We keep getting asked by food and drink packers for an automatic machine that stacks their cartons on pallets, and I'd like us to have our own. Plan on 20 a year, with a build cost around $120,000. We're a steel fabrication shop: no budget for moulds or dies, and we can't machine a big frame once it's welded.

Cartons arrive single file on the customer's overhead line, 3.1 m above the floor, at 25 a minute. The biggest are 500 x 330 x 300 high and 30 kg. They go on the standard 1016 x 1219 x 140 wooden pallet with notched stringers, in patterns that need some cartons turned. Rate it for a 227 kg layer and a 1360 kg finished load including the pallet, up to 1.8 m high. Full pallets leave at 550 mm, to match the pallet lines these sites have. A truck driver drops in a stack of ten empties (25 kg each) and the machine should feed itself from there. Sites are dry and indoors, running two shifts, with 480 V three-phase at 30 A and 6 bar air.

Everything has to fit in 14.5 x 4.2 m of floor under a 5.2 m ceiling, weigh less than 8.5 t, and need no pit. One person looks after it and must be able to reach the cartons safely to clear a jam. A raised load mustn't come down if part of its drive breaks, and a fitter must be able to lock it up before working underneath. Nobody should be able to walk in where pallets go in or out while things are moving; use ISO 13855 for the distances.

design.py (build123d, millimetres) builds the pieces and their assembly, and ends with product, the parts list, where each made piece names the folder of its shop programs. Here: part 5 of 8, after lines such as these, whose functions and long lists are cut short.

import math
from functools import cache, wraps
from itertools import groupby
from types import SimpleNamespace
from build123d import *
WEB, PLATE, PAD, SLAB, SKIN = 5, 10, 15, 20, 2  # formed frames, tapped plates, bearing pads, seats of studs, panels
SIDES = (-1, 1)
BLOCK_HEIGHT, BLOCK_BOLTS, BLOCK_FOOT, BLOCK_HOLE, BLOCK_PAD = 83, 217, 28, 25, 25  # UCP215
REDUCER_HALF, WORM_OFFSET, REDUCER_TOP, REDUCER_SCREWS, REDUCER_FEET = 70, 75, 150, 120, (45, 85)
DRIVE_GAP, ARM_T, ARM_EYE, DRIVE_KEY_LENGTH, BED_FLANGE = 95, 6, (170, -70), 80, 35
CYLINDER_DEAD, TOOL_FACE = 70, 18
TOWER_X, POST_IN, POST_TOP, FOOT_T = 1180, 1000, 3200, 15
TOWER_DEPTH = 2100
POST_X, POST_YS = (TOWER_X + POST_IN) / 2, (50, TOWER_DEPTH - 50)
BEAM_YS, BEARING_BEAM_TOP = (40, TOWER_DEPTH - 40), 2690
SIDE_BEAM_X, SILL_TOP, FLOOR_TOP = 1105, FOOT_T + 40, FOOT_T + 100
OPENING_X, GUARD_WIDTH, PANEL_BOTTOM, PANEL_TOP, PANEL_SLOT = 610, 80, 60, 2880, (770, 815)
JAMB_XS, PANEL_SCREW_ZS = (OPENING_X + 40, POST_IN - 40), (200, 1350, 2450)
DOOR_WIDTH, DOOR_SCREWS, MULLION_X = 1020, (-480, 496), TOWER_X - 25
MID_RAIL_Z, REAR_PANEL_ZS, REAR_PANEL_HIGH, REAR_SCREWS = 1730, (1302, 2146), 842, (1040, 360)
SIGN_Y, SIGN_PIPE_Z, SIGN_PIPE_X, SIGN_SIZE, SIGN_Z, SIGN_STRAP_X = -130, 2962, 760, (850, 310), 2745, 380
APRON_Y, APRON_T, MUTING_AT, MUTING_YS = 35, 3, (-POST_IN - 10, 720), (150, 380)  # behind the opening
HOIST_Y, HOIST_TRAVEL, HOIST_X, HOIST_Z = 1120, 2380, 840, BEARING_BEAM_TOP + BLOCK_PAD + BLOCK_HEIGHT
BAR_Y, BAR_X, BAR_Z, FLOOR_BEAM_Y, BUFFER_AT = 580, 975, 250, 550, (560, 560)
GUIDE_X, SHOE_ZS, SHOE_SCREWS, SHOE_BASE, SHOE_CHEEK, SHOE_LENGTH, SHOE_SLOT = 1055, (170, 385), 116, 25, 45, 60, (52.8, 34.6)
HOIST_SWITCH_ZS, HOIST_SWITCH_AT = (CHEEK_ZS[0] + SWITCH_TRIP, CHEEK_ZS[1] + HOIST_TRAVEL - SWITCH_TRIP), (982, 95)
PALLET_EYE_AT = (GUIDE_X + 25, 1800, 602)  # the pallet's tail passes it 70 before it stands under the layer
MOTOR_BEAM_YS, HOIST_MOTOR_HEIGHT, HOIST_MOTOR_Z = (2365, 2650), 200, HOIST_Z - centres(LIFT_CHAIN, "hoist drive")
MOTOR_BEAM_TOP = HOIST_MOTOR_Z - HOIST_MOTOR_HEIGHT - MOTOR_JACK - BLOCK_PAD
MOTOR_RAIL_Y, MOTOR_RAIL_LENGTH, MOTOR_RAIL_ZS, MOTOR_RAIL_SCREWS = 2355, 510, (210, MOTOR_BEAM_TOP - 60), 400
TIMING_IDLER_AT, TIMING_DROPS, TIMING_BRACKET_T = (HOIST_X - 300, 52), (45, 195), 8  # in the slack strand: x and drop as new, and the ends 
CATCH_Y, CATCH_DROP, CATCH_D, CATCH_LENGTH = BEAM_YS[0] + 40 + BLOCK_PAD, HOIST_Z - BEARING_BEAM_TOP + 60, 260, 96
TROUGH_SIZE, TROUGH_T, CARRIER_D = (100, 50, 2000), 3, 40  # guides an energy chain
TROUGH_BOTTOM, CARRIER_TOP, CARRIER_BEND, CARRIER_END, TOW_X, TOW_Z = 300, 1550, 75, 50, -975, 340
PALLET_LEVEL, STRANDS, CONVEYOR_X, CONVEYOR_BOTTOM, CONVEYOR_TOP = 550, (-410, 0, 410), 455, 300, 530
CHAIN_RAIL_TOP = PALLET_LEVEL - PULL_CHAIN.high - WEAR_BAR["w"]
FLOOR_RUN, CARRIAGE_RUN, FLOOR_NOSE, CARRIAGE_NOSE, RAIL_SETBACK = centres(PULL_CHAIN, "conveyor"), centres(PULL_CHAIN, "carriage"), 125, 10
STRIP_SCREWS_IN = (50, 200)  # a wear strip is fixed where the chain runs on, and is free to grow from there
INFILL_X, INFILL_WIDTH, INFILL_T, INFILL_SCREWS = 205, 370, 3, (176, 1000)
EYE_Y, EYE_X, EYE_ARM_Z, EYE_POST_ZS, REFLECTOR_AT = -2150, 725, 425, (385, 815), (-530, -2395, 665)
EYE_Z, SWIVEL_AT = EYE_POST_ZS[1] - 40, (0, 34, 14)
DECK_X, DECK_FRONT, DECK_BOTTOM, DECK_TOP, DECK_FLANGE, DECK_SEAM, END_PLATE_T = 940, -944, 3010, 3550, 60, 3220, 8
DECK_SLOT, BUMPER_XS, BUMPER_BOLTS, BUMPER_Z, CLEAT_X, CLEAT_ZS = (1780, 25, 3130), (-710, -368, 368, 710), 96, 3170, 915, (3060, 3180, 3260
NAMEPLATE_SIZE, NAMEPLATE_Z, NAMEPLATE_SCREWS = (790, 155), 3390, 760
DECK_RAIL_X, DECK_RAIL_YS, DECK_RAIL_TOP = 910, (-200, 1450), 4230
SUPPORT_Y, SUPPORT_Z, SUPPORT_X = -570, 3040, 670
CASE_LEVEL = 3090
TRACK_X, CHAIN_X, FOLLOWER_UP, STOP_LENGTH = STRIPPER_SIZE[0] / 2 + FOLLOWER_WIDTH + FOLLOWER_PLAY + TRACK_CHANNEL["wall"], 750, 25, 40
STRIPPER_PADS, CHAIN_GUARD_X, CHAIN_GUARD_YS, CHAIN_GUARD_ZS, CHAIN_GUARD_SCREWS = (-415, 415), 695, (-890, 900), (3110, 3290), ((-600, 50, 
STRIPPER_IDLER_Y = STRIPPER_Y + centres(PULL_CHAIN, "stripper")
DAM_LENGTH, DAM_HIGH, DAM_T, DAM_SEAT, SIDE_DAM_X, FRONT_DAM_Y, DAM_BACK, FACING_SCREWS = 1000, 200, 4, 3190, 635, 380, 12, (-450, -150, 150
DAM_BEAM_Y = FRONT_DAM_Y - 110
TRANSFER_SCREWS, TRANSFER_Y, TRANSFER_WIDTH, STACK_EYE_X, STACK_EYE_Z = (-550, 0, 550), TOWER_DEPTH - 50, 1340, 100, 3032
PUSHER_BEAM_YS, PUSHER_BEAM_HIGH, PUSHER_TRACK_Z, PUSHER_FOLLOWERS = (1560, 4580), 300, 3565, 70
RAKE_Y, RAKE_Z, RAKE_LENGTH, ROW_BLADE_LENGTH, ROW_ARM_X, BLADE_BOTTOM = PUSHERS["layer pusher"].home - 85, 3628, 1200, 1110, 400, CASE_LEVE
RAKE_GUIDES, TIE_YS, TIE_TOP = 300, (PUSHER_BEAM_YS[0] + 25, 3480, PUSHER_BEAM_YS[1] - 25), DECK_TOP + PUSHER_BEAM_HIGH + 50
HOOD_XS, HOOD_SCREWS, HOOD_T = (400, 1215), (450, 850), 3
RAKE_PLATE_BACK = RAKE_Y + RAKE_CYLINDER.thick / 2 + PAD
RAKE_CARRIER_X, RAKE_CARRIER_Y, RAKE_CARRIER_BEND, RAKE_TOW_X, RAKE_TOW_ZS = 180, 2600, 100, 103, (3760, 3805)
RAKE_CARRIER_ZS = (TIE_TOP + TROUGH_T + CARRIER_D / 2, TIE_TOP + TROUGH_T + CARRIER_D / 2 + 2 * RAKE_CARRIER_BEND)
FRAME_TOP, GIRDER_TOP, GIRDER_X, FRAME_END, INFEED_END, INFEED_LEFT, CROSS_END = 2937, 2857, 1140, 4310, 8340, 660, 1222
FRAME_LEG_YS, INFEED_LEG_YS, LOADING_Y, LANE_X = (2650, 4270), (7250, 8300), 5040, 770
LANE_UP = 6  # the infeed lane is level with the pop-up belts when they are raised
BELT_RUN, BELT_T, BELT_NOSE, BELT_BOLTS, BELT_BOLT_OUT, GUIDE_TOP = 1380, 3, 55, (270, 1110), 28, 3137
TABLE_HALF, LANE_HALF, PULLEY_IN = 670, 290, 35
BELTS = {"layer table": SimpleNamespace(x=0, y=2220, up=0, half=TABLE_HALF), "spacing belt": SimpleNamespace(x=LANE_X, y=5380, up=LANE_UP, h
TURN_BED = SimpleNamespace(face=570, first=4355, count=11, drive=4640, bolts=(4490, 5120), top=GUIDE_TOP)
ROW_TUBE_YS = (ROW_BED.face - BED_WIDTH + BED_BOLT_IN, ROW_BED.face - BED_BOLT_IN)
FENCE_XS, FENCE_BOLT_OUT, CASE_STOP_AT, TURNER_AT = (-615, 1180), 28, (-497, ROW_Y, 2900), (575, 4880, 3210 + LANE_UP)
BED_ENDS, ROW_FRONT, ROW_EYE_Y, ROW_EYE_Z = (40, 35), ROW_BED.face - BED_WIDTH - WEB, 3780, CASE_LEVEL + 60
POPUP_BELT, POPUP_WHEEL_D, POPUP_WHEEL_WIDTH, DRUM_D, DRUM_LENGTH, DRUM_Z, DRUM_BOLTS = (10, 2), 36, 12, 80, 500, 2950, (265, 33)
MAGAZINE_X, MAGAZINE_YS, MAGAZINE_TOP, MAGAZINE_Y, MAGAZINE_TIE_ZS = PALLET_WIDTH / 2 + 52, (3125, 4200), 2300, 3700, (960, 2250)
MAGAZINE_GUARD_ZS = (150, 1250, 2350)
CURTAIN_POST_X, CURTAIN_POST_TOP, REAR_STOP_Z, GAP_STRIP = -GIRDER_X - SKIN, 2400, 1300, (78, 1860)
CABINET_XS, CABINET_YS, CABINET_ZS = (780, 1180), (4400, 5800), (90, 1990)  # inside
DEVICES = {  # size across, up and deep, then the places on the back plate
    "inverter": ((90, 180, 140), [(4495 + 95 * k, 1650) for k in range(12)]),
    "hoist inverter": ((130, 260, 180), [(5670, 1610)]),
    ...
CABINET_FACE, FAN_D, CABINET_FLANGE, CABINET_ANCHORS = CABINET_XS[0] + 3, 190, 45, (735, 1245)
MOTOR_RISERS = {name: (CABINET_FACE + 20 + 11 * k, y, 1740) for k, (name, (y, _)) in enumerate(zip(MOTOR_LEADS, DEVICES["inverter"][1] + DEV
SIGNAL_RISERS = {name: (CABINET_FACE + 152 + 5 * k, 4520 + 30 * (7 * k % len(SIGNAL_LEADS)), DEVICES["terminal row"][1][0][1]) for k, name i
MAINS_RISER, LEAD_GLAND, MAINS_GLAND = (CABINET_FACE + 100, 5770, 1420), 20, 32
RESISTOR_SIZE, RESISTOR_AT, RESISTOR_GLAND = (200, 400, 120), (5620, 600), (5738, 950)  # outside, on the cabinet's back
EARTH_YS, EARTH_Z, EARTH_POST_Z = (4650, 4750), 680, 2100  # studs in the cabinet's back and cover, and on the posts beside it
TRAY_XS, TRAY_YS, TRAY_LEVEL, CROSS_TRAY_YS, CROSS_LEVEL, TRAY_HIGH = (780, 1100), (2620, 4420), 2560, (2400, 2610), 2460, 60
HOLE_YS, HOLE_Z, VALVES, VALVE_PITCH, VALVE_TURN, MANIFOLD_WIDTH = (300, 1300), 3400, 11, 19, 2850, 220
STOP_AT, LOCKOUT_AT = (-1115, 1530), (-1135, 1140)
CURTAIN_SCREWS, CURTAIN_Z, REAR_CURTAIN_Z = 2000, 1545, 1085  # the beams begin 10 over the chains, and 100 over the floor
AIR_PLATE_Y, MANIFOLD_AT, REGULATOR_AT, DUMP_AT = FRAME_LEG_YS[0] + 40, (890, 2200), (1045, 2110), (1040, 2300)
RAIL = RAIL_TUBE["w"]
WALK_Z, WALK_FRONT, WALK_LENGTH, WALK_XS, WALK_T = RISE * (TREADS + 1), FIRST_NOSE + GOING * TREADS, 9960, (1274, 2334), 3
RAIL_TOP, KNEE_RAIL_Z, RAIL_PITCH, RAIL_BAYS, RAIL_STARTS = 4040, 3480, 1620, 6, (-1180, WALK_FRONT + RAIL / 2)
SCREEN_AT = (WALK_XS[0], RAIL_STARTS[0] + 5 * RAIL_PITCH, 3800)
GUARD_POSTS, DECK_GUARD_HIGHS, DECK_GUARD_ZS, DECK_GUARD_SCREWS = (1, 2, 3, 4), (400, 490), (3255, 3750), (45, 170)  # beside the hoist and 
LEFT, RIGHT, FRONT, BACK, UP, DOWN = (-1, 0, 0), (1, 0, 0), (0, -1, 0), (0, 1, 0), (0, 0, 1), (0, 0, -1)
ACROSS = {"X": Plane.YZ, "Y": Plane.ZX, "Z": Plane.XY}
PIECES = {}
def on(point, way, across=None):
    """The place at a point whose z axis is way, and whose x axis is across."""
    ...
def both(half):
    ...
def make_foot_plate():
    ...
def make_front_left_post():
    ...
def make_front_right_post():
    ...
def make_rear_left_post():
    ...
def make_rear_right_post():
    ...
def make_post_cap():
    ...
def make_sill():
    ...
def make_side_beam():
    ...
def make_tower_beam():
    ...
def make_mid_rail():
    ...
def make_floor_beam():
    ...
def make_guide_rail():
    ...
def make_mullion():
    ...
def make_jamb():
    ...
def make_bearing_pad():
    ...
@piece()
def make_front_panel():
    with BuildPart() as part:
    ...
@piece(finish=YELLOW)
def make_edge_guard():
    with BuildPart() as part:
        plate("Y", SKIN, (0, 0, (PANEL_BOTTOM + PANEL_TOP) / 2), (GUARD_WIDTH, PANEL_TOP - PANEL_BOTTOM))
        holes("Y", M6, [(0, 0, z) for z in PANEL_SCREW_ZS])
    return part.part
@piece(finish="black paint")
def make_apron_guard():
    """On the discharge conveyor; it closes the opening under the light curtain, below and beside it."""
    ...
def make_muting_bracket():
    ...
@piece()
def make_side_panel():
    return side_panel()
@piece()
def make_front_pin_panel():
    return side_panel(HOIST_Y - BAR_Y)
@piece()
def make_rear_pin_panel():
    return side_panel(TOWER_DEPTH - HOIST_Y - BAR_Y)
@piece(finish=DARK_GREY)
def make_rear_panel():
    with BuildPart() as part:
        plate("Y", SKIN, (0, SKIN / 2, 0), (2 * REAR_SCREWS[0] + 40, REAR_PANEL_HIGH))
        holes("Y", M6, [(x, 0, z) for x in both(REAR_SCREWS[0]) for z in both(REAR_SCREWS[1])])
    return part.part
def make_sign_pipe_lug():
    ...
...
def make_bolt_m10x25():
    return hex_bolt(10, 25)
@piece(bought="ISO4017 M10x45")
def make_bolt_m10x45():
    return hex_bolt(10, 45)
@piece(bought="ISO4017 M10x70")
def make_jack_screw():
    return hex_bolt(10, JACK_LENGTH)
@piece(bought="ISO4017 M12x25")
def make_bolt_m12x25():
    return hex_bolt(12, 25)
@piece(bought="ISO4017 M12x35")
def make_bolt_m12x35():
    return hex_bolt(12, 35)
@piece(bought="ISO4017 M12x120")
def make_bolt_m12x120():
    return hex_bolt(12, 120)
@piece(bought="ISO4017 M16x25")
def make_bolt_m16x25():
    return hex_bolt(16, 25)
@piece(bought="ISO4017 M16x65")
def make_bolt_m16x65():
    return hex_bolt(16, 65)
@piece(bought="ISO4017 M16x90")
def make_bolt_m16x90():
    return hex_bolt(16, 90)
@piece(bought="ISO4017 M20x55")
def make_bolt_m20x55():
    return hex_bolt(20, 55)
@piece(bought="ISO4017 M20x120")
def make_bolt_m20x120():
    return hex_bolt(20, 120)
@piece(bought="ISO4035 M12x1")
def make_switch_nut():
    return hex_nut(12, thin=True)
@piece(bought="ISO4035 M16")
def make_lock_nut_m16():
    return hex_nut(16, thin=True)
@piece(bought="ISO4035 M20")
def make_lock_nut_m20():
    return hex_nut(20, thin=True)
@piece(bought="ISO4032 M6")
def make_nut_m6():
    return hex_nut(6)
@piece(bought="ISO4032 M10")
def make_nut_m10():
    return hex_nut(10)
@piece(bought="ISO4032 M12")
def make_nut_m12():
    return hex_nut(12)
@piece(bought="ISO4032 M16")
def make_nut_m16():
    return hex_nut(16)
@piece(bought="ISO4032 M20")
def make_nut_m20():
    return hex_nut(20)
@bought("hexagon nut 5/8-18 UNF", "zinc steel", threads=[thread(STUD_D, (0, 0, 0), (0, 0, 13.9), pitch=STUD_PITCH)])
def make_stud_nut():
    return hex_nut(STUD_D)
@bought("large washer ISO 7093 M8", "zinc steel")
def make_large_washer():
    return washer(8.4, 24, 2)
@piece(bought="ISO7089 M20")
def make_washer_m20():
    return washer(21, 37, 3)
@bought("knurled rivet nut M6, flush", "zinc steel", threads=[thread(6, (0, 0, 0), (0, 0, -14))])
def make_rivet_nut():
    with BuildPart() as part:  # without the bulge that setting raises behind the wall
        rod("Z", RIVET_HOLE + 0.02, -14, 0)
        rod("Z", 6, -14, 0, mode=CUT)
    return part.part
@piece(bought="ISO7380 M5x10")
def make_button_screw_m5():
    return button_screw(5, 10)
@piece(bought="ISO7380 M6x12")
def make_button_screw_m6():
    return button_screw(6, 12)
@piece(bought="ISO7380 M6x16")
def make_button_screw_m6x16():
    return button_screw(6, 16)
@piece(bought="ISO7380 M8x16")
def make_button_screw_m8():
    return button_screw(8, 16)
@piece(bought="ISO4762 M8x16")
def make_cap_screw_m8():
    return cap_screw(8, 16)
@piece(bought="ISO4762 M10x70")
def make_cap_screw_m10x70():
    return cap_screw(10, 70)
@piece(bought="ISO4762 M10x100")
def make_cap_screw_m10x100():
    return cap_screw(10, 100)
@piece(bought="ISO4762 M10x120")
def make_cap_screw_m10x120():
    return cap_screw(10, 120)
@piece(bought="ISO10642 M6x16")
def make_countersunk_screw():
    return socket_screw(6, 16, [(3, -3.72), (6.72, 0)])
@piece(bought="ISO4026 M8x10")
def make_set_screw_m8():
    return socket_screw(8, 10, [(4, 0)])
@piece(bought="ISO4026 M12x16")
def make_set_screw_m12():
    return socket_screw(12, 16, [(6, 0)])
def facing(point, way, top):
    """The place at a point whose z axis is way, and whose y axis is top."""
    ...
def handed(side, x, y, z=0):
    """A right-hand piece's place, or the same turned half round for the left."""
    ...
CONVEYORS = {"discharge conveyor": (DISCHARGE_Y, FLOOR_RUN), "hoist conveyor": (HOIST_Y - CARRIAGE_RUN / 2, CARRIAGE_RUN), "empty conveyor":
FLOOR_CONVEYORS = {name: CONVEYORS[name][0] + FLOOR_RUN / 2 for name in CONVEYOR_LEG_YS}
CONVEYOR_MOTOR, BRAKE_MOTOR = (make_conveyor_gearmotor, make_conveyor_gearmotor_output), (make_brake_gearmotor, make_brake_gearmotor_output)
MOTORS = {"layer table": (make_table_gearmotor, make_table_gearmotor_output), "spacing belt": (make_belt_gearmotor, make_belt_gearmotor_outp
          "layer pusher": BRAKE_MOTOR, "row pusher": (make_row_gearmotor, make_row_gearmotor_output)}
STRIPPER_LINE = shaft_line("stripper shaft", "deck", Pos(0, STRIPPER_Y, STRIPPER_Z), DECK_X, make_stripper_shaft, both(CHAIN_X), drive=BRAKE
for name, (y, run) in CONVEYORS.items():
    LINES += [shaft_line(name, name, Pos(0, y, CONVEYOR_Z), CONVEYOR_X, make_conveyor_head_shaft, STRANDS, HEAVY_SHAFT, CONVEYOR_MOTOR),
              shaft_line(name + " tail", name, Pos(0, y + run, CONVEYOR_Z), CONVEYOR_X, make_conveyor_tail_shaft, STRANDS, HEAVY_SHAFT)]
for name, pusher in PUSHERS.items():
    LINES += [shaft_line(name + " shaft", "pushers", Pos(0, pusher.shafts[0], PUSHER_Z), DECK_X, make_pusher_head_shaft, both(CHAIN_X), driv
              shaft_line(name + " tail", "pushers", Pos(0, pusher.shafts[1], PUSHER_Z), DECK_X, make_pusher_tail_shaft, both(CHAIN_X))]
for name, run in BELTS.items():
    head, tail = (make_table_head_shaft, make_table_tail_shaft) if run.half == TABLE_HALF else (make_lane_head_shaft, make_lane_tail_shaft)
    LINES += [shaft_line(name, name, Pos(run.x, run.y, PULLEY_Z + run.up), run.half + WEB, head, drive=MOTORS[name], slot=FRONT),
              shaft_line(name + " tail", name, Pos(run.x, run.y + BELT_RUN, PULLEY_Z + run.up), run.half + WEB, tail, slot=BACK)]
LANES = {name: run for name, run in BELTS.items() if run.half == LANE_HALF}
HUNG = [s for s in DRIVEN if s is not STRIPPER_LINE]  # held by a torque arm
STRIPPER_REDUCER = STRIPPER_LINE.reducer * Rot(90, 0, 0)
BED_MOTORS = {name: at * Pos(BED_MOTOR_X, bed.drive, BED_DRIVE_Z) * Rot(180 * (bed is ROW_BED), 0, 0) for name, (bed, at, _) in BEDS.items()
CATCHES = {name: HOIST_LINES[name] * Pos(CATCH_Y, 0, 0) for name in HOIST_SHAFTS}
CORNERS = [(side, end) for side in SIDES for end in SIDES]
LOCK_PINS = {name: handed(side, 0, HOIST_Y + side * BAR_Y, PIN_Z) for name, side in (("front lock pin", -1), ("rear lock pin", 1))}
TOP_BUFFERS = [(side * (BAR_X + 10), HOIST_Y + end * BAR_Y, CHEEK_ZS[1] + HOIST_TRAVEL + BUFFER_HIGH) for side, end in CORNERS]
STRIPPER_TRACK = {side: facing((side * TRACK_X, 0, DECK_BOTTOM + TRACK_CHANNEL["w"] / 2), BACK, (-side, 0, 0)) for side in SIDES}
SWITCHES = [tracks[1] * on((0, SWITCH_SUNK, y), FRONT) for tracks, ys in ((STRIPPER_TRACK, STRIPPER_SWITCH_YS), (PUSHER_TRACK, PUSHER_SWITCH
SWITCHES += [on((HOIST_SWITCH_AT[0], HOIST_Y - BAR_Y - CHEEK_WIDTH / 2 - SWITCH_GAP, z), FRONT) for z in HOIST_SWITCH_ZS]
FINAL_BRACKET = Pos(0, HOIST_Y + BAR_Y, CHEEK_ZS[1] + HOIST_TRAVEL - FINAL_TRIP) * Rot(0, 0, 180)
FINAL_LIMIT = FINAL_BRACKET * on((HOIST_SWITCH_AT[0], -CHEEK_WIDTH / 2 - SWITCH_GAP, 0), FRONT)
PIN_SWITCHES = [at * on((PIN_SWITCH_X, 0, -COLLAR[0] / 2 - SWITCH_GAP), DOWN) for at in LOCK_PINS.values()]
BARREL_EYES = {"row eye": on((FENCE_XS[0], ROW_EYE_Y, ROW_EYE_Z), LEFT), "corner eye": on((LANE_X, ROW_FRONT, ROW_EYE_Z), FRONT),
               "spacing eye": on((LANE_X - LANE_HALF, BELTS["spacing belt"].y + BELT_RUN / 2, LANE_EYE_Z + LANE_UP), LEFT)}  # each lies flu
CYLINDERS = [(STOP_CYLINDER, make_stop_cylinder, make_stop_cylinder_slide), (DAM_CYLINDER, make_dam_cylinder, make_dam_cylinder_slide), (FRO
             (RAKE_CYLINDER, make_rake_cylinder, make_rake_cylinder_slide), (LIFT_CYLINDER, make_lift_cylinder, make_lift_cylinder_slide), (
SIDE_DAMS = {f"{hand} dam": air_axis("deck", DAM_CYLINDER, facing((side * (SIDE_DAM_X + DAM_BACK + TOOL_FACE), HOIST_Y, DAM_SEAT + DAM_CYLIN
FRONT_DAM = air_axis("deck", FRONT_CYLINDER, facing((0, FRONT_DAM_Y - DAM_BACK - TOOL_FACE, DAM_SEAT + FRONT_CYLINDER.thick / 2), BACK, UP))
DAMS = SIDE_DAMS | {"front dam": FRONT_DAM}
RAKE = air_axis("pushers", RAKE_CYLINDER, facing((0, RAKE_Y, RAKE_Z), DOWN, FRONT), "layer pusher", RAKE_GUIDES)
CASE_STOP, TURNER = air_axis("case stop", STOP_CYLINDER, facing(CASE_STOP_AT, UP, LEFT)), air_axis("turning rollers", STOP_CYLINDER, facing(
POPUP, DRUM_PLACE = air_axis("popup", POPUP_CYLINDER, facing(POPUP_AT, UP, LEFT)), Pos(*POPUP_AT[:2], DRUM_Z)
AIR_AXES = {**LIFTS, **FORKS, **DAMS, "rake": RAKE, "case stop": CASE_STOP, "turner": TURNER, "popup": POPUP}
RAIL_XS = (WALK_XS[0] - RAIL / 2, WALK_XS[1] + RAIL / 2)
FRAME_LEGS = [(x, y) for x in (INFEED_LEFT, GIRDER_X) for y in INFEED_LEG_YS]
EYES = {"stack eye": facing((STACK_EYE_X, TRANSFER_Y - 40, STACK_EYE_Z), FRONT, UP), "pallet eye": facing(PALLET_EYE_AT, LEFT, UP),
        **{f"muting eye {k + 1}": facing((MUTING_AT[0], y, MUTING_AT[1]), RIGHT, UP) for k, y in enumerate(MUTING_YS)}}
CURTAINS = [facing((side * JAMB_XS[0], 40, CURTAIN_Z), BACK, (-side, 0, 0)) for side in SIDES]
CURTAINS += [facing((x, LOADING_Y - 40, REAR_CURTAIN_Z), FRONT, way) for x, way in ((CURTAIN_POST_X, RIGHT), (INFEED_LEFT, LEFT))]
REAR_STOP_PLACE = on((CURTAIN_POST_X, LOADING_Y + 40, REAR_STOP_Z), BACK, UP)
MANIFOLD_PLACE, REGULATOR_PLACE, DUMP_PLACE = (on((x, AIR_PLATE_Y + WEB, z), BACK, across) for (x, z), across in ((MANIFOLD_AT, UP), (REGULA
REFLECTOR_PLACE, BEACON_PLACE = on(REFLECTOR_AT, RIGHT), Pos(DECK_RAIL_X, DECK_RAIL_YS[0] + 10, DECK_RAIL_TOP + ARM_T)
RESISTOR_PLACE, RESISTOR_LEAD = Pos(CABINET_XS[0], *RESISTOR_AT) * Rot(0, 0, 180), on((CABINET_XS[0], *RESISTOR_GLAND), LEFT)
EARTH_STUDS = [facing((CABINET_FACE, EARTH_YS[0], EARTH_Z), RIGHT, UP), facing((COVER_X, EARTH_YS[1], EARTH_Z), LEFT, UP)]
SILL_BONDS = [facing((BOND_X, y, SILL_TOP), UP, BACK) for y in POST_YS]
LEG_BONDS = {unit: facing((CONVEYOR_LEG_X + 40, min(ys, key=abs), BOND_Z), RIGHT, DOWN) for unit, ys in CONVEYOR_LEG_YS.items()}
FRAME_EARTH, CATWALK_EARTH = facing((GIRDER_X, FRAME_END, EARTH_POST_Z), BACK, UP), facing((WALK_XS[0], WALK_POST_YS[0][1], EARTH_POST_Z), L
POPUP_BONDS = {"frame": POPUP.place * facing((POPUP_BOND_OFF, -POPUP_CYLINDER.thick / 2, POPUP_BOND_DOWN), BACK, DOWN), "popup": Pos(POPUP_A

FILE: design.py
GUARD_SEATS = [on((side * TOWER_X, y, z), (side, 0, 0)) for side in SIDES for ys, zs in ((FRAME_LEG_YS, MAGAZINE_GUARD_ZS), ([MOTOR_RAIL_Y + d for d in both(MOTOR_RAIL_SCREWS / 2)], MOTOR_RAIL_ZS)) for y in ys for z in zs]
TRANSFER_SEATS = [Pos(x, TRANSFER_Y, CASE_LEVEL - PLATE) for x in TRANSFER_SCREWS]
NAMEPLATE_SEATS = [on((x, DECK_FRONT - 3, NAMEPLATE_Z), FRONT) for x in both(NAMEPLATE_SCREWS / 2)]
LOADING_SEATS = [on((CURTAIN_POST_X - 40, LOADING_Y, z), LEFT) for z in MAGAZINE_GUARD_ZS]
LAPPED_SEATS = [at for at in GUARD_SEATS if at.position.X < 0 and at.position.Y == FRAME_LEG_YS[1]]
HOOD_SEATS = [Pos(x, y, TIE_TOP) for x in HOOD_SCREWS for y in TIE_YS] + [on((x + 30, PUSHER_BEAM_YS[0], TIE_TOP - 25), FRONT) for x in HOOD_SCREWS]
CHAIN_GUARD_SEATS = [on((DECK_X - WEB, y, CHAIN_GUARD_SCREWS[1]), RIGHT) for y in CHAIN_GUARD_SCREWS[0]]
STRIP_SEATS = [(unit, Pos(x, y + run - RAIL_SETBACK - d, CHAIN_RAIL_TOP)) for unit, (y, run) in CONVEYORS.items() for x in STRANDS for d in STRIP_SCREWS_IN]
INFILL_SEATS = [(unit, Pos(x + dx, y + dy, CHAIN_RAIL_TOP)) for unit, y in FLOOR_CONVEYORS.items() for x in both(INFILL_X) for dx in both(INFILL_SCREWS[0]) for dy in both(INFILL_SCREWS[1])]
FACING_SEATS = [(name, a.place * Pos(x, dam_middle(a.size), TOOL_FACE + DAM_T)) for name, a in DAMS.items() for x in FACING_SCREWS]
DECK_GUARDS = [[Pos(RAIL_XS[0] - RAIL / 2, RAIL_STARTS[0] + RAIL_PITCH * (k + 0.5), z) for k in GUARD_POSTS[:-1]] for z in DECK_GUARD_ZS]

# The units in the order in which they go in. One with a path is built aside, and the path leads from its place outward.
UNITS = {
    "frame": None,
    "hoist conveyor": [(0, 0, 400), (0, 2330, 0), (-2400, 0, 0)],
    "empty conveyor": [(0, 0, 80), (0, 2000, 0), (-300, 0, 0), (0, 5000, 0)],
    "left magazine": [(0, -200, 0), (-1200, 0, 0)],
    "right magazine": [(0, -200, 0), (1200, 0, 0)],
    "hoist": None,
    "stripper": [(0, -2900, 0)],
    "deck": None,
    "layer table": [(0, 0, 20), (0, 2600, 0), (0, 0, 1200)],
    "popup": None,
    "case stop": None,
    "row rollers": None,
    "layer pusher": [(0, 1500, 0), (0, 0, 600)],
    "row pusher": [(0, 500, 0), (0, 0, 900)],
    "pushers": None,
    "turning rollers": None,
    "spacing belt": [(0, 0, 400)],
    "metering belt": [(0, 0, 400)],
    "discharge conveyor": [(0, 0, 80), (0, -1500, 0)],
    "cabinet": [(600, 0, 0)],
    "fittings": None,
    "catwalk": [(1500, 0, 0)],
    "load": None,
}
CARRIERS = {"hoist conveyor": "carriage", "stripper": "stripper", "layer pusher": "layer pusher", "row pusher": "row pusher"}
COPIES = []


def put(copy, unit, body=None, way=None, travel=150, kit=None, tag=None, then=(), **join):
    """Notes a copy's unit and body, the way it comes from (its own z axis, if none is given) and, under the word for its join, the pieces it is joined to.
    From further out, then lists the moves before that way. The copies of a kit are put together aside, and come in the way of the first."""
    name = f"{copy.label}-{sum(c.piece == copy.label for c in COPIES) + 1}"
    way = [round(v, 4) + 0.0 for v in (way or Plane(copy.location).z_dir)]
    word, hosts = next(iter(join.items()), (None, None))
    COPIES.append(SimpleNamespace(name=name, piece=copy.label, shape=copy, unit=unit, body=body or CARRIERS.get(unit, "frame"), way=way, travel=travel, hosts=hosts.split(", ") if hosts else [], join=word, kit=kit, tag=tag, then=[tuple(round(v, 4) + 0.0 for v in move) for move in then]))
    return copy


def screw(copy, unit, body=None, **more):
    """A fastener, which comes along its own axis from just clear of its hole."""
    return put(copy, unit, body, travel=round(copy.located(Location()).bounding_box(optimal=False).size.Z + 7), **more)


def names(piece=None, **facts):
    return [c.name for c in COPIES if piece in (None, c.piece) and all(getattr(c, k) == v for k, v in facts.items())]


def first(piece, **facts):
    return names(piece, **facts)[0]


def seams():
    """MIG fillet welds, set rivet nuts and the other joins: wherever a copy meets one of its hosts."""
    kinds = {kind for c in COPIES if c.hosts for kind in (c.piece, *c.hosts)}
    room = {c.name: c.shape.bounding_box() for c in COPIES if c.piece in kinds}
    meet = lambda a, b: sorted(min(p, q) - max(r, s) for p, q, r, s in zip(a.max, b.max, a.min, b.min))
    return [[c.name, other.name, c.join] for k, c in enumerate(COPIES) for other in COPIES[:k]
            if other.piece in c.hosts and (other.unit, other.body) == (c.unit, c.body) and (gaps := meet(room[c.name], room[other.name]))[0] > -0.2 and gaps[1] > 1]


def way_in(c):
    return {"path": [[v * c.travel for v in c.way], *c.then]} if c.then else {"from": c.way, "travel": c.travel}


def inward(place, by=500):
    return [(-math.copysign(by, place.position.X), 0, 0)]


def outward(place, by):
    return [(math.copysign(by, place.position.X), 0, 0)]

def steps_of(copies, kit=None):
    """Like copies that follow each other and come the same way go in together, and so do the parts of a bought unit."""
    own = [c for c in copies if c.kit == kit or kit is None and c is [k for k in copies if k.kit == c.kit][-1]]
    steps = []
    for _, run in groupby(own, lambda c: c.name if c.kit != kit or c.piece in c.hosts else (PIECES[c.piece].get("bought", c.piece), c.tag == "later")):
        run = list(run)
        if run[0].kit != kit:
            members = [c for c in copies if c.kit == run[0].kit]
            steps += [{"group": run[0].kit, "steps": steps_of(members, run[0].kit)}, {"put": ["@" + run[0].kit], **way_in(members[0])}]
        elif run[0].piece.endswith(("chain", "belt")):
            steps += [{"put": [c.name], "in_place": "threaded"} for c in run]  # closed by a connecting link, by lacing or by a butt weld
        else:
            for way in {str(way_in(c)): way_in(c) for c in run}.values():
                steps.append({"put": [c.name for c in run if way_in(c) == way], **way})
    return steps


def order():
    steps = []
    for unit, path in UNITS.items():
        own = steps_of([c for c in COPIES if c.unit == unit])
        steps += [{"group": unit, "steps": own}, {"put": ["@" + unit], "path": path}] if path else own
    return steps


def hinge(name, place, parent="frame"):
    """A shaft, wheel or roller that turns about the x axis of its place."""
    return {"name": name, "type": "hinge", "on": parent, "moves": name, "at": place.position, "axis": Plane(place).x_dir}


def slide(name, at, axis, travel, parent="frame", moves=None):
    return {"name": name, "type": "slide", "on": parent, "moves": moves or name, "at": at, "axis": axis, "range": [0, travel]}



EARTH = "#7fae2a plastic"
SAG = ((0, -2150, 320, FRONT), (-50, -2330, 355, LEFT), (-160, -2330, 330, LEFT), (-300, -2330, 360, LEFT), (-350, -2200, 290, BACK))  # of the discharge motor's cable, behind the end tube


def stretch(start, end, legs, *turns, bend=40, shift=0, body="frame"):
    """Points of a cable that runs along the axes named in legs. Its first legs end at turns, the others level with its end."""
    corners = [Vector(start)]
    for k, axis in enumerate(legs):
        way = ACROSS[axis.upper()].z_dir
        corners.append(corners[-1] + way * ((turns[k] if k < len(turns) else Vector(end).dot(way)) - corners[-1].dot(way)))
    points, aside = [], Vector(shift, shift, shift)
    for k, (a, b) in enumerate(zip(corners, corners[1:])):
        way, trim = (b - a).normalized(), min(bend, 0.48 * (b - a).length)
        level = aside - way * aside.dot(way)
        points += [[body, a + level if k == 0 else a + aside + way * trim, way], [body, b + level if k == len(legs) - 1 else b + aside - way * trim, way]]
    return points


def cable(d, *stretches, finish="black rubber"):
    """Between two stretches it hangs free."""
    return {"d": d, "finish": finish, "through": [point for points in stretches for point in points]}


def terminal(name):
    """The gland under a worm gearmotor's terminal box."""
    place = STRIPPER_REDUCER if name == STRIPPER_LINE.name else BED_MOTORS.get(name) or next(s.reducer for s in HUNG if s.name == name)
    return (place * Pos(10, 355, WORM_OFFSET - 140)).position


def from_inverter(name, end, legs, *turns):
    x, y, z = MOTOR_RISERS[name]
    return stretch((x, y, z), end, legs, *turns)


def motor_to_left(name, legs, *turns, end=None):
    """Along the long tray, and across the machine in the other."""
    lane = CROSS_TRAY_YS[0] + 15 + 20 * list(MOTOR_RISERS).index(name) % 180
    return from_inverter(name, end or terminal(name), "zyz" + legs, TRAY_LEVEL, lane, CROSS_LEVEL, *turns)


def signal(name, end, legs, *turns, d=5, bend=25, finish="#55585a rubber"):
    x, y, z = SIGNAL_RISERS[name]
    return cable(d, stretch((CABINET_FACE + DEVICES["terminal row"][0][2], y, z), end, "xz" + legs, x, *turns, bend=bend), finish=finish)


def air_loom(name, legs, *turns, loop=None, onward=None):
    """Two air lines and the reed switches' lead, from a valve to its cylinder. To a moving cylinder they hang in a loop from where the route ends, and go onward from a point that moves with it."""
    axis, number = AIR_AXES[name], list(AIR_AXES).index(name)
    valve = (MANIFOLD_PLACE * Pos(0, VALVE_PITCH * (number - (VALVES - 1) / 2), 85)).position
    port = (axis.place * Pos(0, axis.size.thick / 2, -sum(axis.size.rows) / 2 if axis is not RAKE else -axis.size.stroke)).position
    start, *route = onward or (port + Vector(axis.top) * 60, "xyz"[[abs(v) for v in axis.top].index(1)])
    last = lambda shift: [stretch(start, port, *route, bend=30, shift=shift, body=axis.parent)] if loop else []
    return [cable(d, stretch(valve, loop or port, "y" + legs, VALVE_TURN + 22 * number, *turns, bend=30, shift=shift), *last(shift), finish=finish)
            for d, shift, finish in ((8, -7, "#2f63b5 plastic"), (8, 0, "#2f63b5 plastic"), (4, 6, "#55585a rubber"))]


def energy_chain(fixed, moving, way, body):
    """It leaves its fixed end along the way, and comes back to its moving end. A plastic link chain, drawn as a hose."""
    axis, reach = "xyz"[[abs(v) for v in way].index(1)], Vector(way) * CARRIER_END
    return cable(CARRIER_D, stretch(fixed - reach, fixed, axis), stretch(moving, moving - reach, axis, body=body), finish="black plastic")


def jumper(one, other, d, x, drop, end=-1):
    """Between the undersides (or tops) of two control units, each given by its name and number."""
    (ya, za), (yb, zb) = [(DEVICES[name][1][k][0] + y, DEVICES[name][1][k][1] + end * DEVICES[name][0][1] / 2) for (name, k), y in ((one, 12), (other, -12))]
    return cable(d, stretch((CABINET_FACE + x, ya, za), (CABINET_FACE + x, yb, zb), "zyz", end * (max(end * za, end * zb) + drop), bend=3 * d))


def link(lower, upper, d, x, z):
    """From the top of one control unit to the underside of one in the row above."""
    (ya, za), (yb, zb) = [(DEVICES[name][1][k][0], DEVICES[name][1][k][1] + end * DEVICES[name][0][1] / 2) for (name, k), end in ((lower, 1), (upper, -1))]
    return cable(d, stretch((CABINET_FACE + x, ya, za), (CABINET_FACE + x, yb, zb), "zyz", z, bend=3 * d))


def earth(d, *stretches):
    return cable(d, *stretches, finish=EARTH)


def lug_end(stud):
    return (stud * Pos(0, 24, 3.5)).position


def tail(place):
    return (place * Pos(0, 0, 55)).position


def eye_gland(place):
    return (place * Pos(0, 45, 20)).position


def curtain_top(place):
    return (place * Pos(0, 0, 20)).position + Vector(0, 0, CURTAIN_SCREWS / 2 - 15)


def cables():
    inverters = [("inverter", k) for k in range(len(DEVICES["inverter"][1]))] + [("hoist inverter", 0)]
    behind, floor, up, over = TOWER_DEPTH + 30, FLOOR_TOP + 15, CROSS_TRAY_YS[1] - 50, POST_TOP + 30
    side, outside, under = -GIRDER_X + 55, -TOWER_X - 12, GIRDER_TOP - 160
    carriage_gland, row_gland, (isolator_y, isolator_z) = terminal("hoist conveyor"), terminal("row rollers"), DEVICES["isolator"][1][0]
    (hoist_y, hoist_z), (_, bar_z) = DEVICES["hoist inverter"][1][0], DEVICES["terminal row"][1][0]
    left, well, drum = (TRAY_LEVEL, CROSS_TRAY_YS[1] - 25, CROSS_LEVEL), -SIDE_BEAM_X, (DRUM_PLACE * Pos(-DRUM_BOLTS[0] - 10, 0, 0)).position
    into_well = (*left, side + 10, TRAY_LEVEL, behind + 15, floor, 30 - POST_IN, TOWER_DEPTH - 180, well)
    hung = Vector(25 - MULLION_X + TROUGH_T + CARRIER_D / 2, TOWER_DEPTH / 2, CARRIER_TOP)
    towed = Vector(hung.X + 2 * CARRIER_BEND, hung.Y, TOW_Z - CARRIER_END / 2)
    laid, raked = Vector(RAKE_CARRIER_X, RAKE_CARRIER_Y, RAKE_CARRIER_ZS[0]), Vector(RAKE_CARRIER_X, RAKE_PLATE_BACK + CARRIER_END, RAKE_CARRIER_ZS[1])
    strap = [lug_end(stud) for stud in POPUP_BONDS.values()]
    sag = [["frame", Vector(x, y, z), Vector(way).normalized()] for x, y, z, way in SAG]
    return [
        cable(18, stretch((MAINS_RISER[0], CABINET_YS[1] + 600, 9), (MAINS_RISER[0], isolator_y, isolator_z + DEVICES["isolator"][0][1] / 2), "yzyzyz", CABINET_YS[1] + 15, CABINET_ZS[1] + 150, *MAINS_RISER[1:], bend=60)),
        jumper(("contactor", 1), ("isolator", 0), 12, 30, 60), jumper(("contactor", 0), ("contactor", 1), 12, 80, 60), link(("contactor", 0), inverters[-1], 12, 60, 1400),
        jumper(("contactor", 0), ("drive breaker", 0), 10, 45, 60, 1), link(("drive breaker", 0), inverters[-3], 10, 25, 1450),
        jumper(("control breaker", 0), ("isolator", 0), 6, 52, 30), jumper(("control breaker", 0), ("power supply", 0), 6, 55, 30, 1), jumper(("controller", 0), ("power supply", 0), 5, 60, 30), jumper(("power supply", 0), ("safety relay", 0), 5, 30, 30, 1),
        *[jumper(("safety relay", 0), ("contactor", k), 5, 85 + 15 * k, 30, 1) for k in (0, 1)],
        link(("contactor", 2), ("safety relay", 0), 5, 70, 1050), link(("contactor", 2), inverters[-1], 6, 100, 1360), link(("safety relay", 0), inverters[7], 5, 90, 1420),
        link(("terminal row", 0), ("controller", 0), 14, 20, 1000), link(("terminal row", 0), ("safety relay", 0), 6, 40, 1020), link(("controller", 0), inverters[0], 6, 70, 1400),
        link(("filter fan", 0), ("terminal row", 0), 5, 25, 650),
        *[jumper(one, other, 10, 40, 50) for one, other in zip(inverters, inverters[1:-1])],
        *[jumper(one, other, 5, x, 50) for x in (80, 110) for one, other in zip(inverters, inverters[1:])],
        cable(10, stretch((CABINET_FACE + 140, hoist_y + 40, hoist_z - DEVICES["hoist inverter"][0][1] / 2), (RESISTOR_PLACE * Pos(RESISTOR_SIZE[2] - 40, 0, RESISTOR_SIZE[1] / 2)).position, "zyzxyz", 1380, *RESISTOR_GLAND, bend=30)),
        earth(6, stretch((CABINET_FACE + 25, SIGNAL_RISERS["catwalk earth"][1], bar_z + 30), (CABINET_FACE + 25, isolator_y + 40, isolator_z - DEVICES["isolator"][0][1] / 2), "zyz", 960, bend=20)),
        *[earth(6, stretch((CABINET_FACE + 25, y, bar_z - 30), (0, 0, bar_z - 50), "z"), stretch(lug_end(stud) + Vector(0, 0, 20), lug_end(stud), "z", body=body)) for y, stud, body in zip(EARTH_YS, EARTH_STUDS, ("frame", "cabinet door"))],
        *[signal(name, lug_end(stud), "yxz", EARTH_POST_Z + 150, d=6, finish=EARTH) for name, stud in (("frame earth", FRAME_EARTH), ("catwalk earth", CATWALK_EARTH))],
        *[earth(6, stretch(lug_end(sill), lug_end(leg), "yxz")) for sill, leg in zip(SILL_BONDS, LEG_BONDS.values())],
        earth(6, stretch(strap[0], strap[0] - Vector(130, 0, 35), "zx"), stretch(strap[1] - Vector(0, 30, 0), strap[1], "y", body="popup")),
        cable(10, motor_to_left("discharge conveyor", "xzyzxyzxy", side + 25, TRAY_LEVEL, behind, floor, -CONVEYOR_X - 35, -100, SAG[0][2] - 35, 0, end=(0, SAG[0][1] + 100, 0)), sag,
              stretch((SAG[-1][0], SAG[-1][1] + 50, CONVEYOR_BOTTOM - 15), terminal("discharge conveyor"), "yxz")),
        energy_chain(hung, towed, DOWN, "carriage"), energy_chain(laid, raked, BACK, "layer pusher"),
        cable(10, motor_to_left("hoist conveyor", "xzyzxyxyxzyxz", side + 45, TRAY_LEVEL, behind, floor + 15, 15 - POST_IN, TOWER_DEPTH - 200, hung.X, hung.Y + 80, -GUIDE_X, CARRIER_TOP + 150, end=hung),
              stretch(towed, carriage_gland, "zyzxz", TOW_Z + 80, carriage_gland.Y, TOW_Z, body="carriage")),
        cable(10, motor_to_left("empty conveyor", "xzyzxyz", side + 65, TRAY_LEVEL, behind, CONVEYOR_BOTTOM)),
        cable(11, motor_to_left("stripper shaft", "xzyzxyxzxzy", side + 20, under, behind, DECK_SEAM + 80, -DECK_X - 10, -15, -POST_IN - 45, DECK_BOTTOM + 30)),
        cable(11, motor_to_left("layer pusher shaft", "xzyzyz", side, under, behind, DECK_TOP - 100)),
        cable(11, motor_to_left("row pusher shaft", "xzyz", side, under + 100)),
        cable(10, motor_to_left("layer table", "xzyz", terminal("layer table").X, under)),
        cable(10, from_inverter("row rollers", row_gland, "zxyzyz", under + 15, row_gland.X, row_gland.Y + 130, row_gland.Z + 100)),
        *[cable(10, from_inverter(name, terminal(name), "zxyz", under - 15 * k)) for k, name in enumerate(("turning rollers", "spacing belt", "metering belt"))],
        cable(8, from_inverter("popup belts", (drum.X - 110, drum.Y, GIRDER_TOP), "zyxz", under - 45), stretch(drum - Vector(50, 0, 0), drum, "x", body="popup")),
        cable(12, motor_to_left("hoist", "xzyz", -HOIST_X, TRAY_LEVEL, end=(-HOIST_X, MOTOR_BEAM_YS[1] + 210, HOIST_MOTOR_Z + 200))),
        signal("valves", (SIGNAL_RISERS["valves"][0], AIR_PLATE_Y + 25, MANIFOLD_AT[1] + 40), "yz", TRAY_LEVEL - 30, d=8),
        signal("dump valve", (DUMP_PLACE * Pos(0, 30, 40)).position, "yxz", TRAY_LEVEL - 30),
        *[signal(f"stripper switch {k + 1}", tail(at), "yzxyx", TRAY_LEVEL, up - 10 * k, tail(at).Z, TRACK_X + 110 - 15 * k) for k, at in enumerate(SWITCHES[:2])],
        *[signal(f"pusher switch {k + 1}", tail(at), "yzyx", TRAY_LEVEL, up) for k, at in enumerate(SWITCHES[2:6])],
        *[signal(f"hoist switch {k + 1}", tail(at), "yzyxzy", TRAY_LEVEL, up, over + 10 * k, tail(at).Y - 70 + 25 * k) for k, at in enumerate(SWITCHES[6:])],
        *[signal(f"curtain {k + 1}", curtain_top(at), "yzyzxyxzyz", TRAY_LEVEL, up, over + 20, 260, BEARING_BEAM_TOP - 60, OPENING_X, 95, at.position.X, CURTAIN_Z + CURTAIN_SCREWS / 2 + 20) for k, at in enumerate(CURTAINS[:2])],
        signal("curtain 3", curtain_top(CURTAINS[2]), "yzxzyzxz", *left, side - 5, TRAY_LEVEL, LOADING_Y - 60, CURTAIN_POST_TOP - 200),
        signal("curtain 4", curtain_top(CURTAINS[3]), "yxz", CURTAIN_POST_TOP - 200),
        signal("rear station", (REAR_STOP_PLACE * Pos(40, 0, 25)).position, "yzxzyzxz", *left, side, TRAY_LEVEL, LOADING_Y + 65, REAR_STOP_Z + 150),
        *[signal(name, eye_gland(EYES[name]), "yzxzyzxyxyzxz", *into_well, EYES[name].position.Y, MUTING_AT[1] + 110) for name in ("muting eye 1", "muting eye 2")],
        signal("pin switch 1", tail(PIN_SWITCHES[0]), "yzxzyzxyxyxz", *into_well),
        signal("pin switch 2", tail(PIN_SWITCHES[1]), "yzxyxyz", TRAY_LEVEL, behind + 75, PALLET_LEVEL + 220, POST_IN - 25, TOWER_DEPTH - 180),
        signal("final limit", tail(FINAL_LIMIT), "yzxzy", *left),
        signal("catch 1", (CATCHES["hoist shaft"] * Pos(CATCH_SWITCH)).position, "yzxzyzxz", *left, -DECK_X - 45, over, CATCH_Y + CATCH_SWITCH[0], DECK_BOTTOM - 45),
        signal("catch 2", (CATCHES["second hoist shaft"] * Pos(CATCH_SWITCH)).position, "yzyzxz", TRAY_LEVEL, up, over, CATCH_Y + CATCH_SWITCH[0], DECK_BOTTOM - 45),
        signal("discharge eye", (EYE_PLACE * Pos(-16, SWIVEL_AT[1], 8)).position, "yzxyzyzxyz", TRAY_LEVEL, behind + 130, floor, CONVEYOR_X + 35, -100, CONVEYOR_BOTTOM - 8, EYE_Y + 150, 170, bend=60, finish="#e4e0c8 rubber"),
        signal("stack eye", (EYES["stack eye"] * Pos(16, 28, 20)).position, "yzxyxzx", TRAY_LEVEL, up, CASE_LEVEL - 15, TRACK_X + 60, TRANSFER_Y - 60, TRACK_X - 60),
        signal("row eye", tail(BARREL_EYES["row eye"]), "yzxyzx", TRAY_LEVEL, ROW_TUBE_YS[1], GIRDER_TOP - 10, FENCE_XS[0] - 105),
        signal("corner eye", tail(BARREL_EYES["corner eye"]), "yzxy", TRAY_LEVEL, ROW_FRONT - 110),
        signal("spacing eye", tail(BARREL_EYES["spacing eye"]), "yxzx", under + 20, BARREL_EYES["spacing eye"].position.Y, LANE_X - LANE_HALF - 110),
        signal("stop station", (STOP_AT[0] - 35, -25, STOP_AT[1]), "yzxzyzyx", TRAY_LEVEL, CROSS_TRAY_YS[1] - 12, CROSS_LEVEL, outside, DECK_BOTTOM - 15, 60),
        signal("beacon", (BEACON_PLACE * Pos(0, 9, 30)).position, "yzxyzxy", TRAY_LEVEL, up, over + 60, DECK_X + 6, DECK_RAIL_YS[0] + 60),
        signal("touch screen", Vector(SCREEN_AT) + Vector(35, -80, -120), "yxzxz", under, SCREEN_AT[1] - 80, RAIL_XS[0], WALK_Z + 160, d=8),
        signal("pallet eye", (EYES["pallet eye"] * Pos(-16, 28, 20)).position, "yzxyxzy", TRAY_LEVEL, behind + 60, PALLET_LEVEL + 180, POST_IN - 25, TOWER_DEPTH - 180),
        cable(5, stretch((REGULATOR_PLACE * Pos(-28, 35, 12)).position, (MANIFOLD_PLACE * Pos(0, MANIFOLD_WIDTH / 2, 12)).position, "zx", bend=20), finish="#55585a rubber"),
        cable(12, stretch((LOCKOUT_AT[0] - 30, -25, LOCKOUT_AT[1]), (REGULATOR_PLACE * Pos(40, 0, 25)).position, "xyzyzxzyzx", outside - 4, 60, DECK_BOTTOM - 35, CROSS_TRAY_YS[1] - 30, CROSS_LEVEL + 20, TRAY_XS[0] - 200, TRAY_LEVEL), finish="#2f63b5 plastic"),
        cable(12, stretch((REGULATOR_PLACE * Pos(-40, 0, 25)).position, (DUMP_PLACE * Pos(-40, 0, 25)).position, "xzx", TOWER_X - 12, bend=36), finish="#2f63b5 plastic"),
        cable(12, stretch((DUMP_PLACE * Pos(40, 0, 25)).position, (MANIFOLD_PLACE * Pos(40, 60, 25)).position, "xz"), finish="#2f63b5 plastic"),
        *air_loom("left lift", "zyxyzyx", CROSS_LEVEL - 70, AIR_PLATE_Y - 50, side + 10, AIR_PLATE_Y + 40),
        *air_loom("right lift", "xzyx", -side - 10),
        *air_loom("left fork", "zyxyzyz", CROSS_LEVEL - 40, AIR_PLATE_Y - 50, side + 45, AIR_PLATE_Y + 40, 1000, loop=(side + 45, MAGAZINE_Y, 1200)),
        *air_loom("right fork", "xzyz", -side - 45, 1000, loop=(-side - 45, MAGAZINE_Y, 1200)),
        *air_loom("left dam", "zyxzyzyxyz", CROSS_LEVEL - 10, AIR_PLATE_Y - 50, -DECK_X - 30, under, CROSS_TRAY_YS[1], HOLE_Z, HOLE_YS[1]),
        *air_loom("right dam", "zxzxyxyz", CROSS_LEVEL, TRAY_XS[0] - 30, HOLE_Z, DECK_X + 25, HOLE_YS[1]),
        *air_loom("front dam", "zxzxyxz", CROSS_LEVEL + 30, TRAY_XS[0] - 30, HOLE_Z, DECK_X + 55, HOLE_YS[0]),
        *air_loom("rake", "zxzxyzxzy", CROSS_LEVEL + 60, TRAY_XS[0] - 30, HOLE_Z + 40, DECK_X + 25, PUSHER_BEAM_YS[0] - 45, TIE_TOP + 120, laid.X, loop=laid, onward=(raked, "yxzy", RAKE_Y - 100)),
        *air_loom("case stop", "zxzyxyx", CROSS_LEVEL - 30, TRAY_XS[0] - 70, GIRDER_TOP - 32, BELTS["layer table"].y + BELT_BOLTS[1], CASE_STOP_AT[0] - 120),
        *air_loom("turner", "zxzyxzxz", CROSS_LEVEL - 60, TRAY_XS[0] - 110, under, TURNER_AT[1], TURNER_AT[0] - 240, TURNER_AT[2] + 110),
        *air_loom("popup", "zxzyx", CROSS_LEVEL - 90, TRAY_XS[0] - 45),
    ]


if __name__ == "__main__":
    POSTS = "Front left post, Front right post, Rear left post, Rear right post"
    DECK_SIDES, PUSHER_BEAMS, STRINGERS = "Left deck side, Right deck side", "Left pusher beam, Right pusher beam", "Left stringer, Right stringer"
    DOOR = {"unit": "cabinet", "body": "cabinet door", "kit": "door"}
    assembly = Compound(children=[
        # Tower weldment
        *[put(handed(side, POST_X, y) * make_foot_plate(), "frame") for side in SIDES for y in POST_YS],  # Foot plate
        put(Pos(-POST_X, POST_YS[0], 0) * make_front_left_post(), "frame", weld="Foot plate"),  # Front left post-1
        put(Pos(POST_X, POST_YS[0], 0) * make_front_right_post(), "frame", weld="Foot plate"),  # Front right post-1
        put(Pos(-POST_X, POST_YS[1], 0) * make_rear_left_post(), "frame", weld="Foot plate"),  # Rear left post-1
        put(Pos(POST_X, POST_YS[1], 0) * make_rear_right_post(), "frame", weld="Foot plate"),  # Rear right post-1
        *[put(Pos(x, y, POST_TOP) * make_post_cap(), "frame", weld=POSTS) for x in both(POST_X) for y in POST_YS],  # Post cap
        *[put(Pos(0, y, SILL_TOP - 20) * make_sill(), "frame", weld=POSTS) for y in POST_YS],  # Sill
        *[put(Pos(side * SIDE_BEAM_X, 0, z) * make_side_beam(), "frame", way=(side, 0, 0), travel=200, weld=POSTS) for side in SIDES for z in (FLOOR_TOP - 50, DECK_BOTTOM - 50)],  # Side beam
        *[put(handed(-end, 0, HOIST_Y + end * FLOOR_BEAM_Y, FLOOR_TOP - 50) * make_floor_beam(), "frame", weld="Side beam") for end in SIDES],  # Floor beam
        *[put(Pos(0, y, z - 60) * make_tower_beam(), "frame", way=way, weld=POSTS) for y, way in zip(BEAM_YS, (FRONT, BACK)) for z in (BEARING_BEAM_TOP, DECK_BOTTOM)],  # Tower beam
        put(Pos(0, BEAM_YS[1], MID_RAIL_Z) * make_mid_rail(), "frame", way=BACK, weld=POSTS),  # Mid rail-1
        *[put(Pos(side * GUIDE_X, HOIST_Y + end * BAR_Y, 0) * make_guide_rail(), "frame", way=(side, 0, 0), travel=200, weld="Side beam") for side, end in CORNERS],  # Guide rail
        *[put(handed(side, MULLION_X, TOWER_DEPTH / 2) * make_mullion(), "frame", way=(side, 0, 0), weld="Side beam") for side in SIDES],  # Mullion
        *[put(Pos(side * x, 20, 0) * make_jamb(), "frame", way=FRONT, weld="Sill, Tower beam") for side in SIDES for x in JAMB_XS],  # Jamb
        *[put(handed(-end, -end * side * HOIST_X, HOIST_Y + end * (FLOOR_BEAM_Y - 50)) * make_hoist_idler_lug(), "frame", travel=200, weld="Floor beam") for side, end in CORNERS],  # Hoist idler lug
        *[put(Pos(at) * handed(side, 0, 0) * make_buffer_lug(), "frame", way=(-side, 0, 0), weld="Guide rail") for at, (side, _) in zip(TOP_BUFFERS, CORNERS)],  # Buffer lug
        *[put(Pos(at) * handed(side, 0, 0) * make_buffer_gusset(), "frame", way=(-side, 0, 0), weld="Buffer lug, Side beam") for at, (side, _) in zip(TOP_BUFFERS, CORNERS)],  # Buffer gusset
        *[put(at * make_pin_keeper(), "frame", way=Plane(at).x_dir, weld="Guide rail") for at in LOCK_PINS.values()],  # Pin keeper
        put(Pos(TIMING_IDLER_AT[0], 0, 0) * make_timing_bracket(), "frame", way=BACK),  # Timing bracket-1
        put(Pos(MUTING_AT[0], 0, MUTING_AT[1]) * make_muting_bracket(), "frame", way=RIGHT, weld=POSTS),  # Muting bracket-1
        put(facing((25 - MULLION_X, TOWER_DEPTH / 2, TROUGH_BOTTOM), RIGHT, UP) * make_carrier_trough(), "frame", weld="Mullion"),  # Carrier trough-1
        *[put(Pos(0, HOIST_Y - BAR_Y, z) * make_hoist_switch_bracket(), "frame", way=FRONT, weld="Guide rail") for z in HOIST_SWITCH_ZS],  # Hoist switch bracket
        put(FINAL_BRACKET * make_hoist_switch_bracket(), "frame", way=BACK, weld="Guide rail"),  # Hoist switch bracket-3
        put(Pos(PALLET_EYE_AT) * make_pallet_eye_bracket(), "frame", way=BACK, travel=50, weld="Guide rail"),  # Pallet eye bracket-1
        *[put(Pos(side * (SIGN_PIPE_X + ARM_T / 2), 0, 0) * make_sign_pipe_lug(), "frame", way=FRONT, weld="Tower beam") for side in SIDES],  # Sign pipe lug
        put(Pos(0, SIGN_Y, SIGN_PIPE_Z) * make_sign_pipe(), "frame", way=FRONT, weld="Sign pipe lug"),  # Sign pipe-1
        *[put(Pos(x, SIGN_Y, 0) * make_sign_strap(), "frame", way=FRONT, weld="Sign pipe") for x in both(SIGN_STRAP_X)],  # Sign strap
        # Forming and infeed frame
        *[put(Pos(x, y, 0) * make_base_plate(), "frame") for x, y in FRAME_LEGS + [(x, y) for x in both(GIRDER_X) for y in FRAME_LEG_YS] + [(x, LOADING_Y) for x in (CURTAIN_POST_X, INFEED_LEFT)]],  # Base plate
        *[put(Pos(x, y, 0) * make_frame_leg(), "frame", weld="Base plate") for x, y in FRAME_LEGS],  # Frame leg
        *[put(handed(side, GIRDER_X, y) * make_guard_leg(), "frame", weld="Base plate") for side in SIDES for y in FRAME_LEG_YS],  # Guard leg
        put(Pos(INFEED_LEFT, LOADING_Y, 0) * make_curtain_leg(), "frame", weld="Base plate"),  # Curtain leg-1
        put(Pos(CURTAIN_POST_X, LOADING_Y, 0) * make_curtain_post(), "frame", weld="Base plate"),  # Curtain post-1
        put(Pos(-GIRDER_X, 0, CURTAIN_POST_TOP - 50) * make_curtain_post_tie(), "frame", way=LEFT, weld="Guard leg, Curtain post"),  # Curtain post tie-1
        put(Pos(INFEED_LEFT + 40, LOADING_Y, 0) * make_gap_strip(), "frame", way=RIGHT, weld="Curtain leg"),  # Gap strip-1
        put(Pos(GIRDER_X - 28, FRAME_END, 0) * Rot(0, 0, 90) * make_gap_strip(), "frame", way=BACK, weld="Guard leg"),  # Gap strip-2
        *[put(handed(side, GIRDER_X, MOTOR_RAIL_Y, z) * make_motor_rail(), "frame", way=(side, 0, 0), weld=POSTS + ", Guard leg") for side in SIDES for z in MOTOR_RAIL_ZS],  # Motor rail
        *[put(Pos(0, y, MOTOR_BEAM_TOP - 60) * make_motor_beam(), "frame", way=DOWN, weld="Motor rail, Guard leg") for y in MOTOR_BEAM_YS],  # Motor beam
        *[put(Pos(x, y, BEARING_BEAM_TOP) * make_bearing_pad(), "frame", way=way, weld="Tower beam") for x in both(HOIST_X) for y, way in zip(BEAM_YS, (BACK, FRONT))],  # Bearing pad
        *[put(Pos(-HOIST_X, y, MOTOR_BEAM_TOP) * make_bearing_pad(), "frame", weld="Motor beam") for y in MOTOR_BEAM_YS],  # Bearing pad
        *[put(on((x, CATCH_Y - BLOCK_PAD, HOIST_Z - CATCH_DROP), BACK, RIGHT) * make_bearing_pad(), "frame", weld="Tower beam") for x in both(HOIST_X)],  # Bearing pad
        put(Pos(0, AIR_PLATE_Y, 0) * make_air_plate(), "frame", way=BACK, weld="Guard leg"),  # Air plate-1
        put(Pos(0, 0, 0) * make_long_tray(), "frame", weld="Guard leg"),  # Long tray-1
        put(Pos(0, 0, 0) * make_cross_tray(), "frame", way=FRONT, weld="Guard leg"),  # Cross tray-1
        *[put(Pos(x, 0, GIRDER_TOP - 60) * make_frame_girder(), "frame", weld=POSTS + ", Guard leg") for x in both(GIRDER_X)],  # Frame girder
        *[put(Pos(x, 0, GIRDER_TOP + LANE_UP - 60) * make_infeed_girder(), "frame", weld="Frame leg, Curtain leg, Frame girder") for x in (INFEED_LEFT, GIRDER_X)],  # Infeed girder
        *[put(Pos(0, y, z) * make_infeed_tie(), "frame", way=BACK, weld="Frame leg") for y in INFEED_LEG_YS for z in (400, 1600)],  # Infeed tie
        *[put(Pos(0, BELTS["layer table"].y + y, FRAME_TOP - 40) * make_table_cross_tube(), "frame", weld="Frame girder") for y in BELT_BOLTS],  # Table cross tube
        *[put(Pos(0, y, FRAME_TOP - 40) * make_row_cross_tube(), "frame", weld="Frame girder") for y in ROW_TUBE_YS],  # Row cross tube
        *[put(Pos(0, y, FRAME_TOP + LANE_UP - 40) * make_turn_cross_tube(), "frame", weld="Infeed girder") for y in TURN_BED.bolts],  # Turn cross tube
        *[put(Pos(0, run.y + y, FRAME_TOP + LANE_UP - 40) * make_belt_cross_tube(), "frame", weld="Infeed girder") for run in LANES.values() for y in BELT_BOLTS],  # Belt cross tube
        put(CASE_STOP.place * make_case_stop_plate(), "frame", travel=250, weld="Row cross tube"),  # Case stop plate-1
        put(POPUP.place * make_popup_plate(), "frame", travel=250, weld="Row cross tube"),  # Popup plate-1
        *[put(Pos(side * (DECK_X + 40), BELTS["layer table"].y + BELT_BOLTS[1], 0) * make_pusher_upright(), "frame", weld="Table cross tube") for side in SIDES],  # Pusher upright

        # Deck weldment
        *[put(STRIPPER_TRACK[side] * make_stripper_track(), "frame", way=UP, weld="Tower beam") for side in SIDES],  # Stripper track
        put(Pos(0, TRANSFER_Y, DECK_BOTTOM + 35) * make_transfer_beam(), "frame", weld="Tower beam"),  # Transfer beam-1
        put(Pos(-DECK_X, 0, 0) * make_left_deck_side(), "frame", travel=300, weld="Tower beam"),  # Left deck side-1
        put(Pos(DECK_X, 0, 0) * make_right_deck_side(), "frame", travel=300, weld="Tower beam"),  # Right deck side-1
        put(Pos(0, DAM_BEAM_Y, DAM_SEAT - PLATE - 25) * make_dam_beam(), "frame", way=FRONT, travel=1300, weld=DECK_SIDES),  # Dam beam-1
        *[put(Pos(x, DECK_FRONT, 0) * make_deck_cleat(), "frame", way=FRONT, weld=DECK_SIDES) for x in both(CLEAT_X)],  # Deck cleat
        *[put(handed(side, 0, SUPPORT_Y) * make_support_bracket(), "frame", way=DOWN, weld=DECK_SIDES + ", Stripper track") for side in SIDES],  # Support bracket
        put(Pos(0, SUPPORT_Y, SUPPORT_Z) * make_support_pipe(), "frame", way=DOWN, weld="Support bracket"),  # Support pipe-1
        *[put(handed(side, 0, y) * make_track_stay(), "frame", weld=DECK_SIDES + ", Stripper track") for side in SIDES for y in (STRIPPER_IDLER_Y, 2 * HOIST_Y - STRIPPER_IDLER_Y)],  # Track stay
        *[put(handed(side, CHAIN_X + IDLER_OFF, STRIPPER_IDLER_Y) * make_stripper_idler_lug(), "frame", travel=600, weld="Track stay") for side in SIDES],  # Stripper idler lug
        put(FRONT_DAM.place * make_front_dam_shelf(), "frame", way=UP, travel=450, weld="Dam beam"),  # Front dam shelf-1
        *[put(a.place * make_side_dam_shelf(), "frame", travel=300, weld=DECK_SIDES) for a in SIDE_DAMS.values()],  # Side dam shelf
        put(Pos(-DECK_X, DECK_FRONT, 0) * make_drive_bracket(), "frame", way=LEFT, weld=DECK_SIDES),  # Drive bracket-1
        put(LOOP_ARMS[0] * make_bracket_top_arm(), "frame", weld=DECK_SIDES),  # Bracket top arm-1
        put(LOOP_ARMS[1] * make_bracket_bottom_arm(), "frame", weld=DECK_SIDES),  # Bracket bottom arm-1
        put(LOOP_STILE * make_bracket_stile(), "frame", way=RIGHT, weld="Bracket top arm, Bracket bottom arm"),  # Bracket stile-1
        *[put(Pos(DECK_RAIL_X, y, 0) * make_deck_rail_post(), "frame", weld=DECK_SIDES) for y in DECK_RAIL_YS],  # Deck rail post
        *[put(Pos(DECK_RAIL_X, 0, DECK_RAIL_TOP - RAIL / 2) * make_deck_rail(), "frame", weld="Deck rail post")],  # Deck rail
        put(Pos(DECK_RAIL_X, DECK_RAIL_YS[0], DECK_RAIL_TOP - RAIL / 2) * make_deck_rail_return(), "frame", way=RIGHT, weld="Deck rail"),  # Deck rail return-1
        put(BEACON_PLACE * Pos(0, 0, -ARM_T) * make_beacon_pad(), "frame", weld="Deck rail"),  # Beacon pad-1
        put(Pos(-DECK_X, 0, 0) * make_left_pusher_beam(), "frame", weld=DECK_SIDES + ", Pusher upright"),  # Left pusher beam-1
        put(Pos(DECK_X, 0, 0) * make_right_pusher_beam(), "frame", weld=DECK_SIDES + ", Pusher upright"),  # Right pusher beam-1
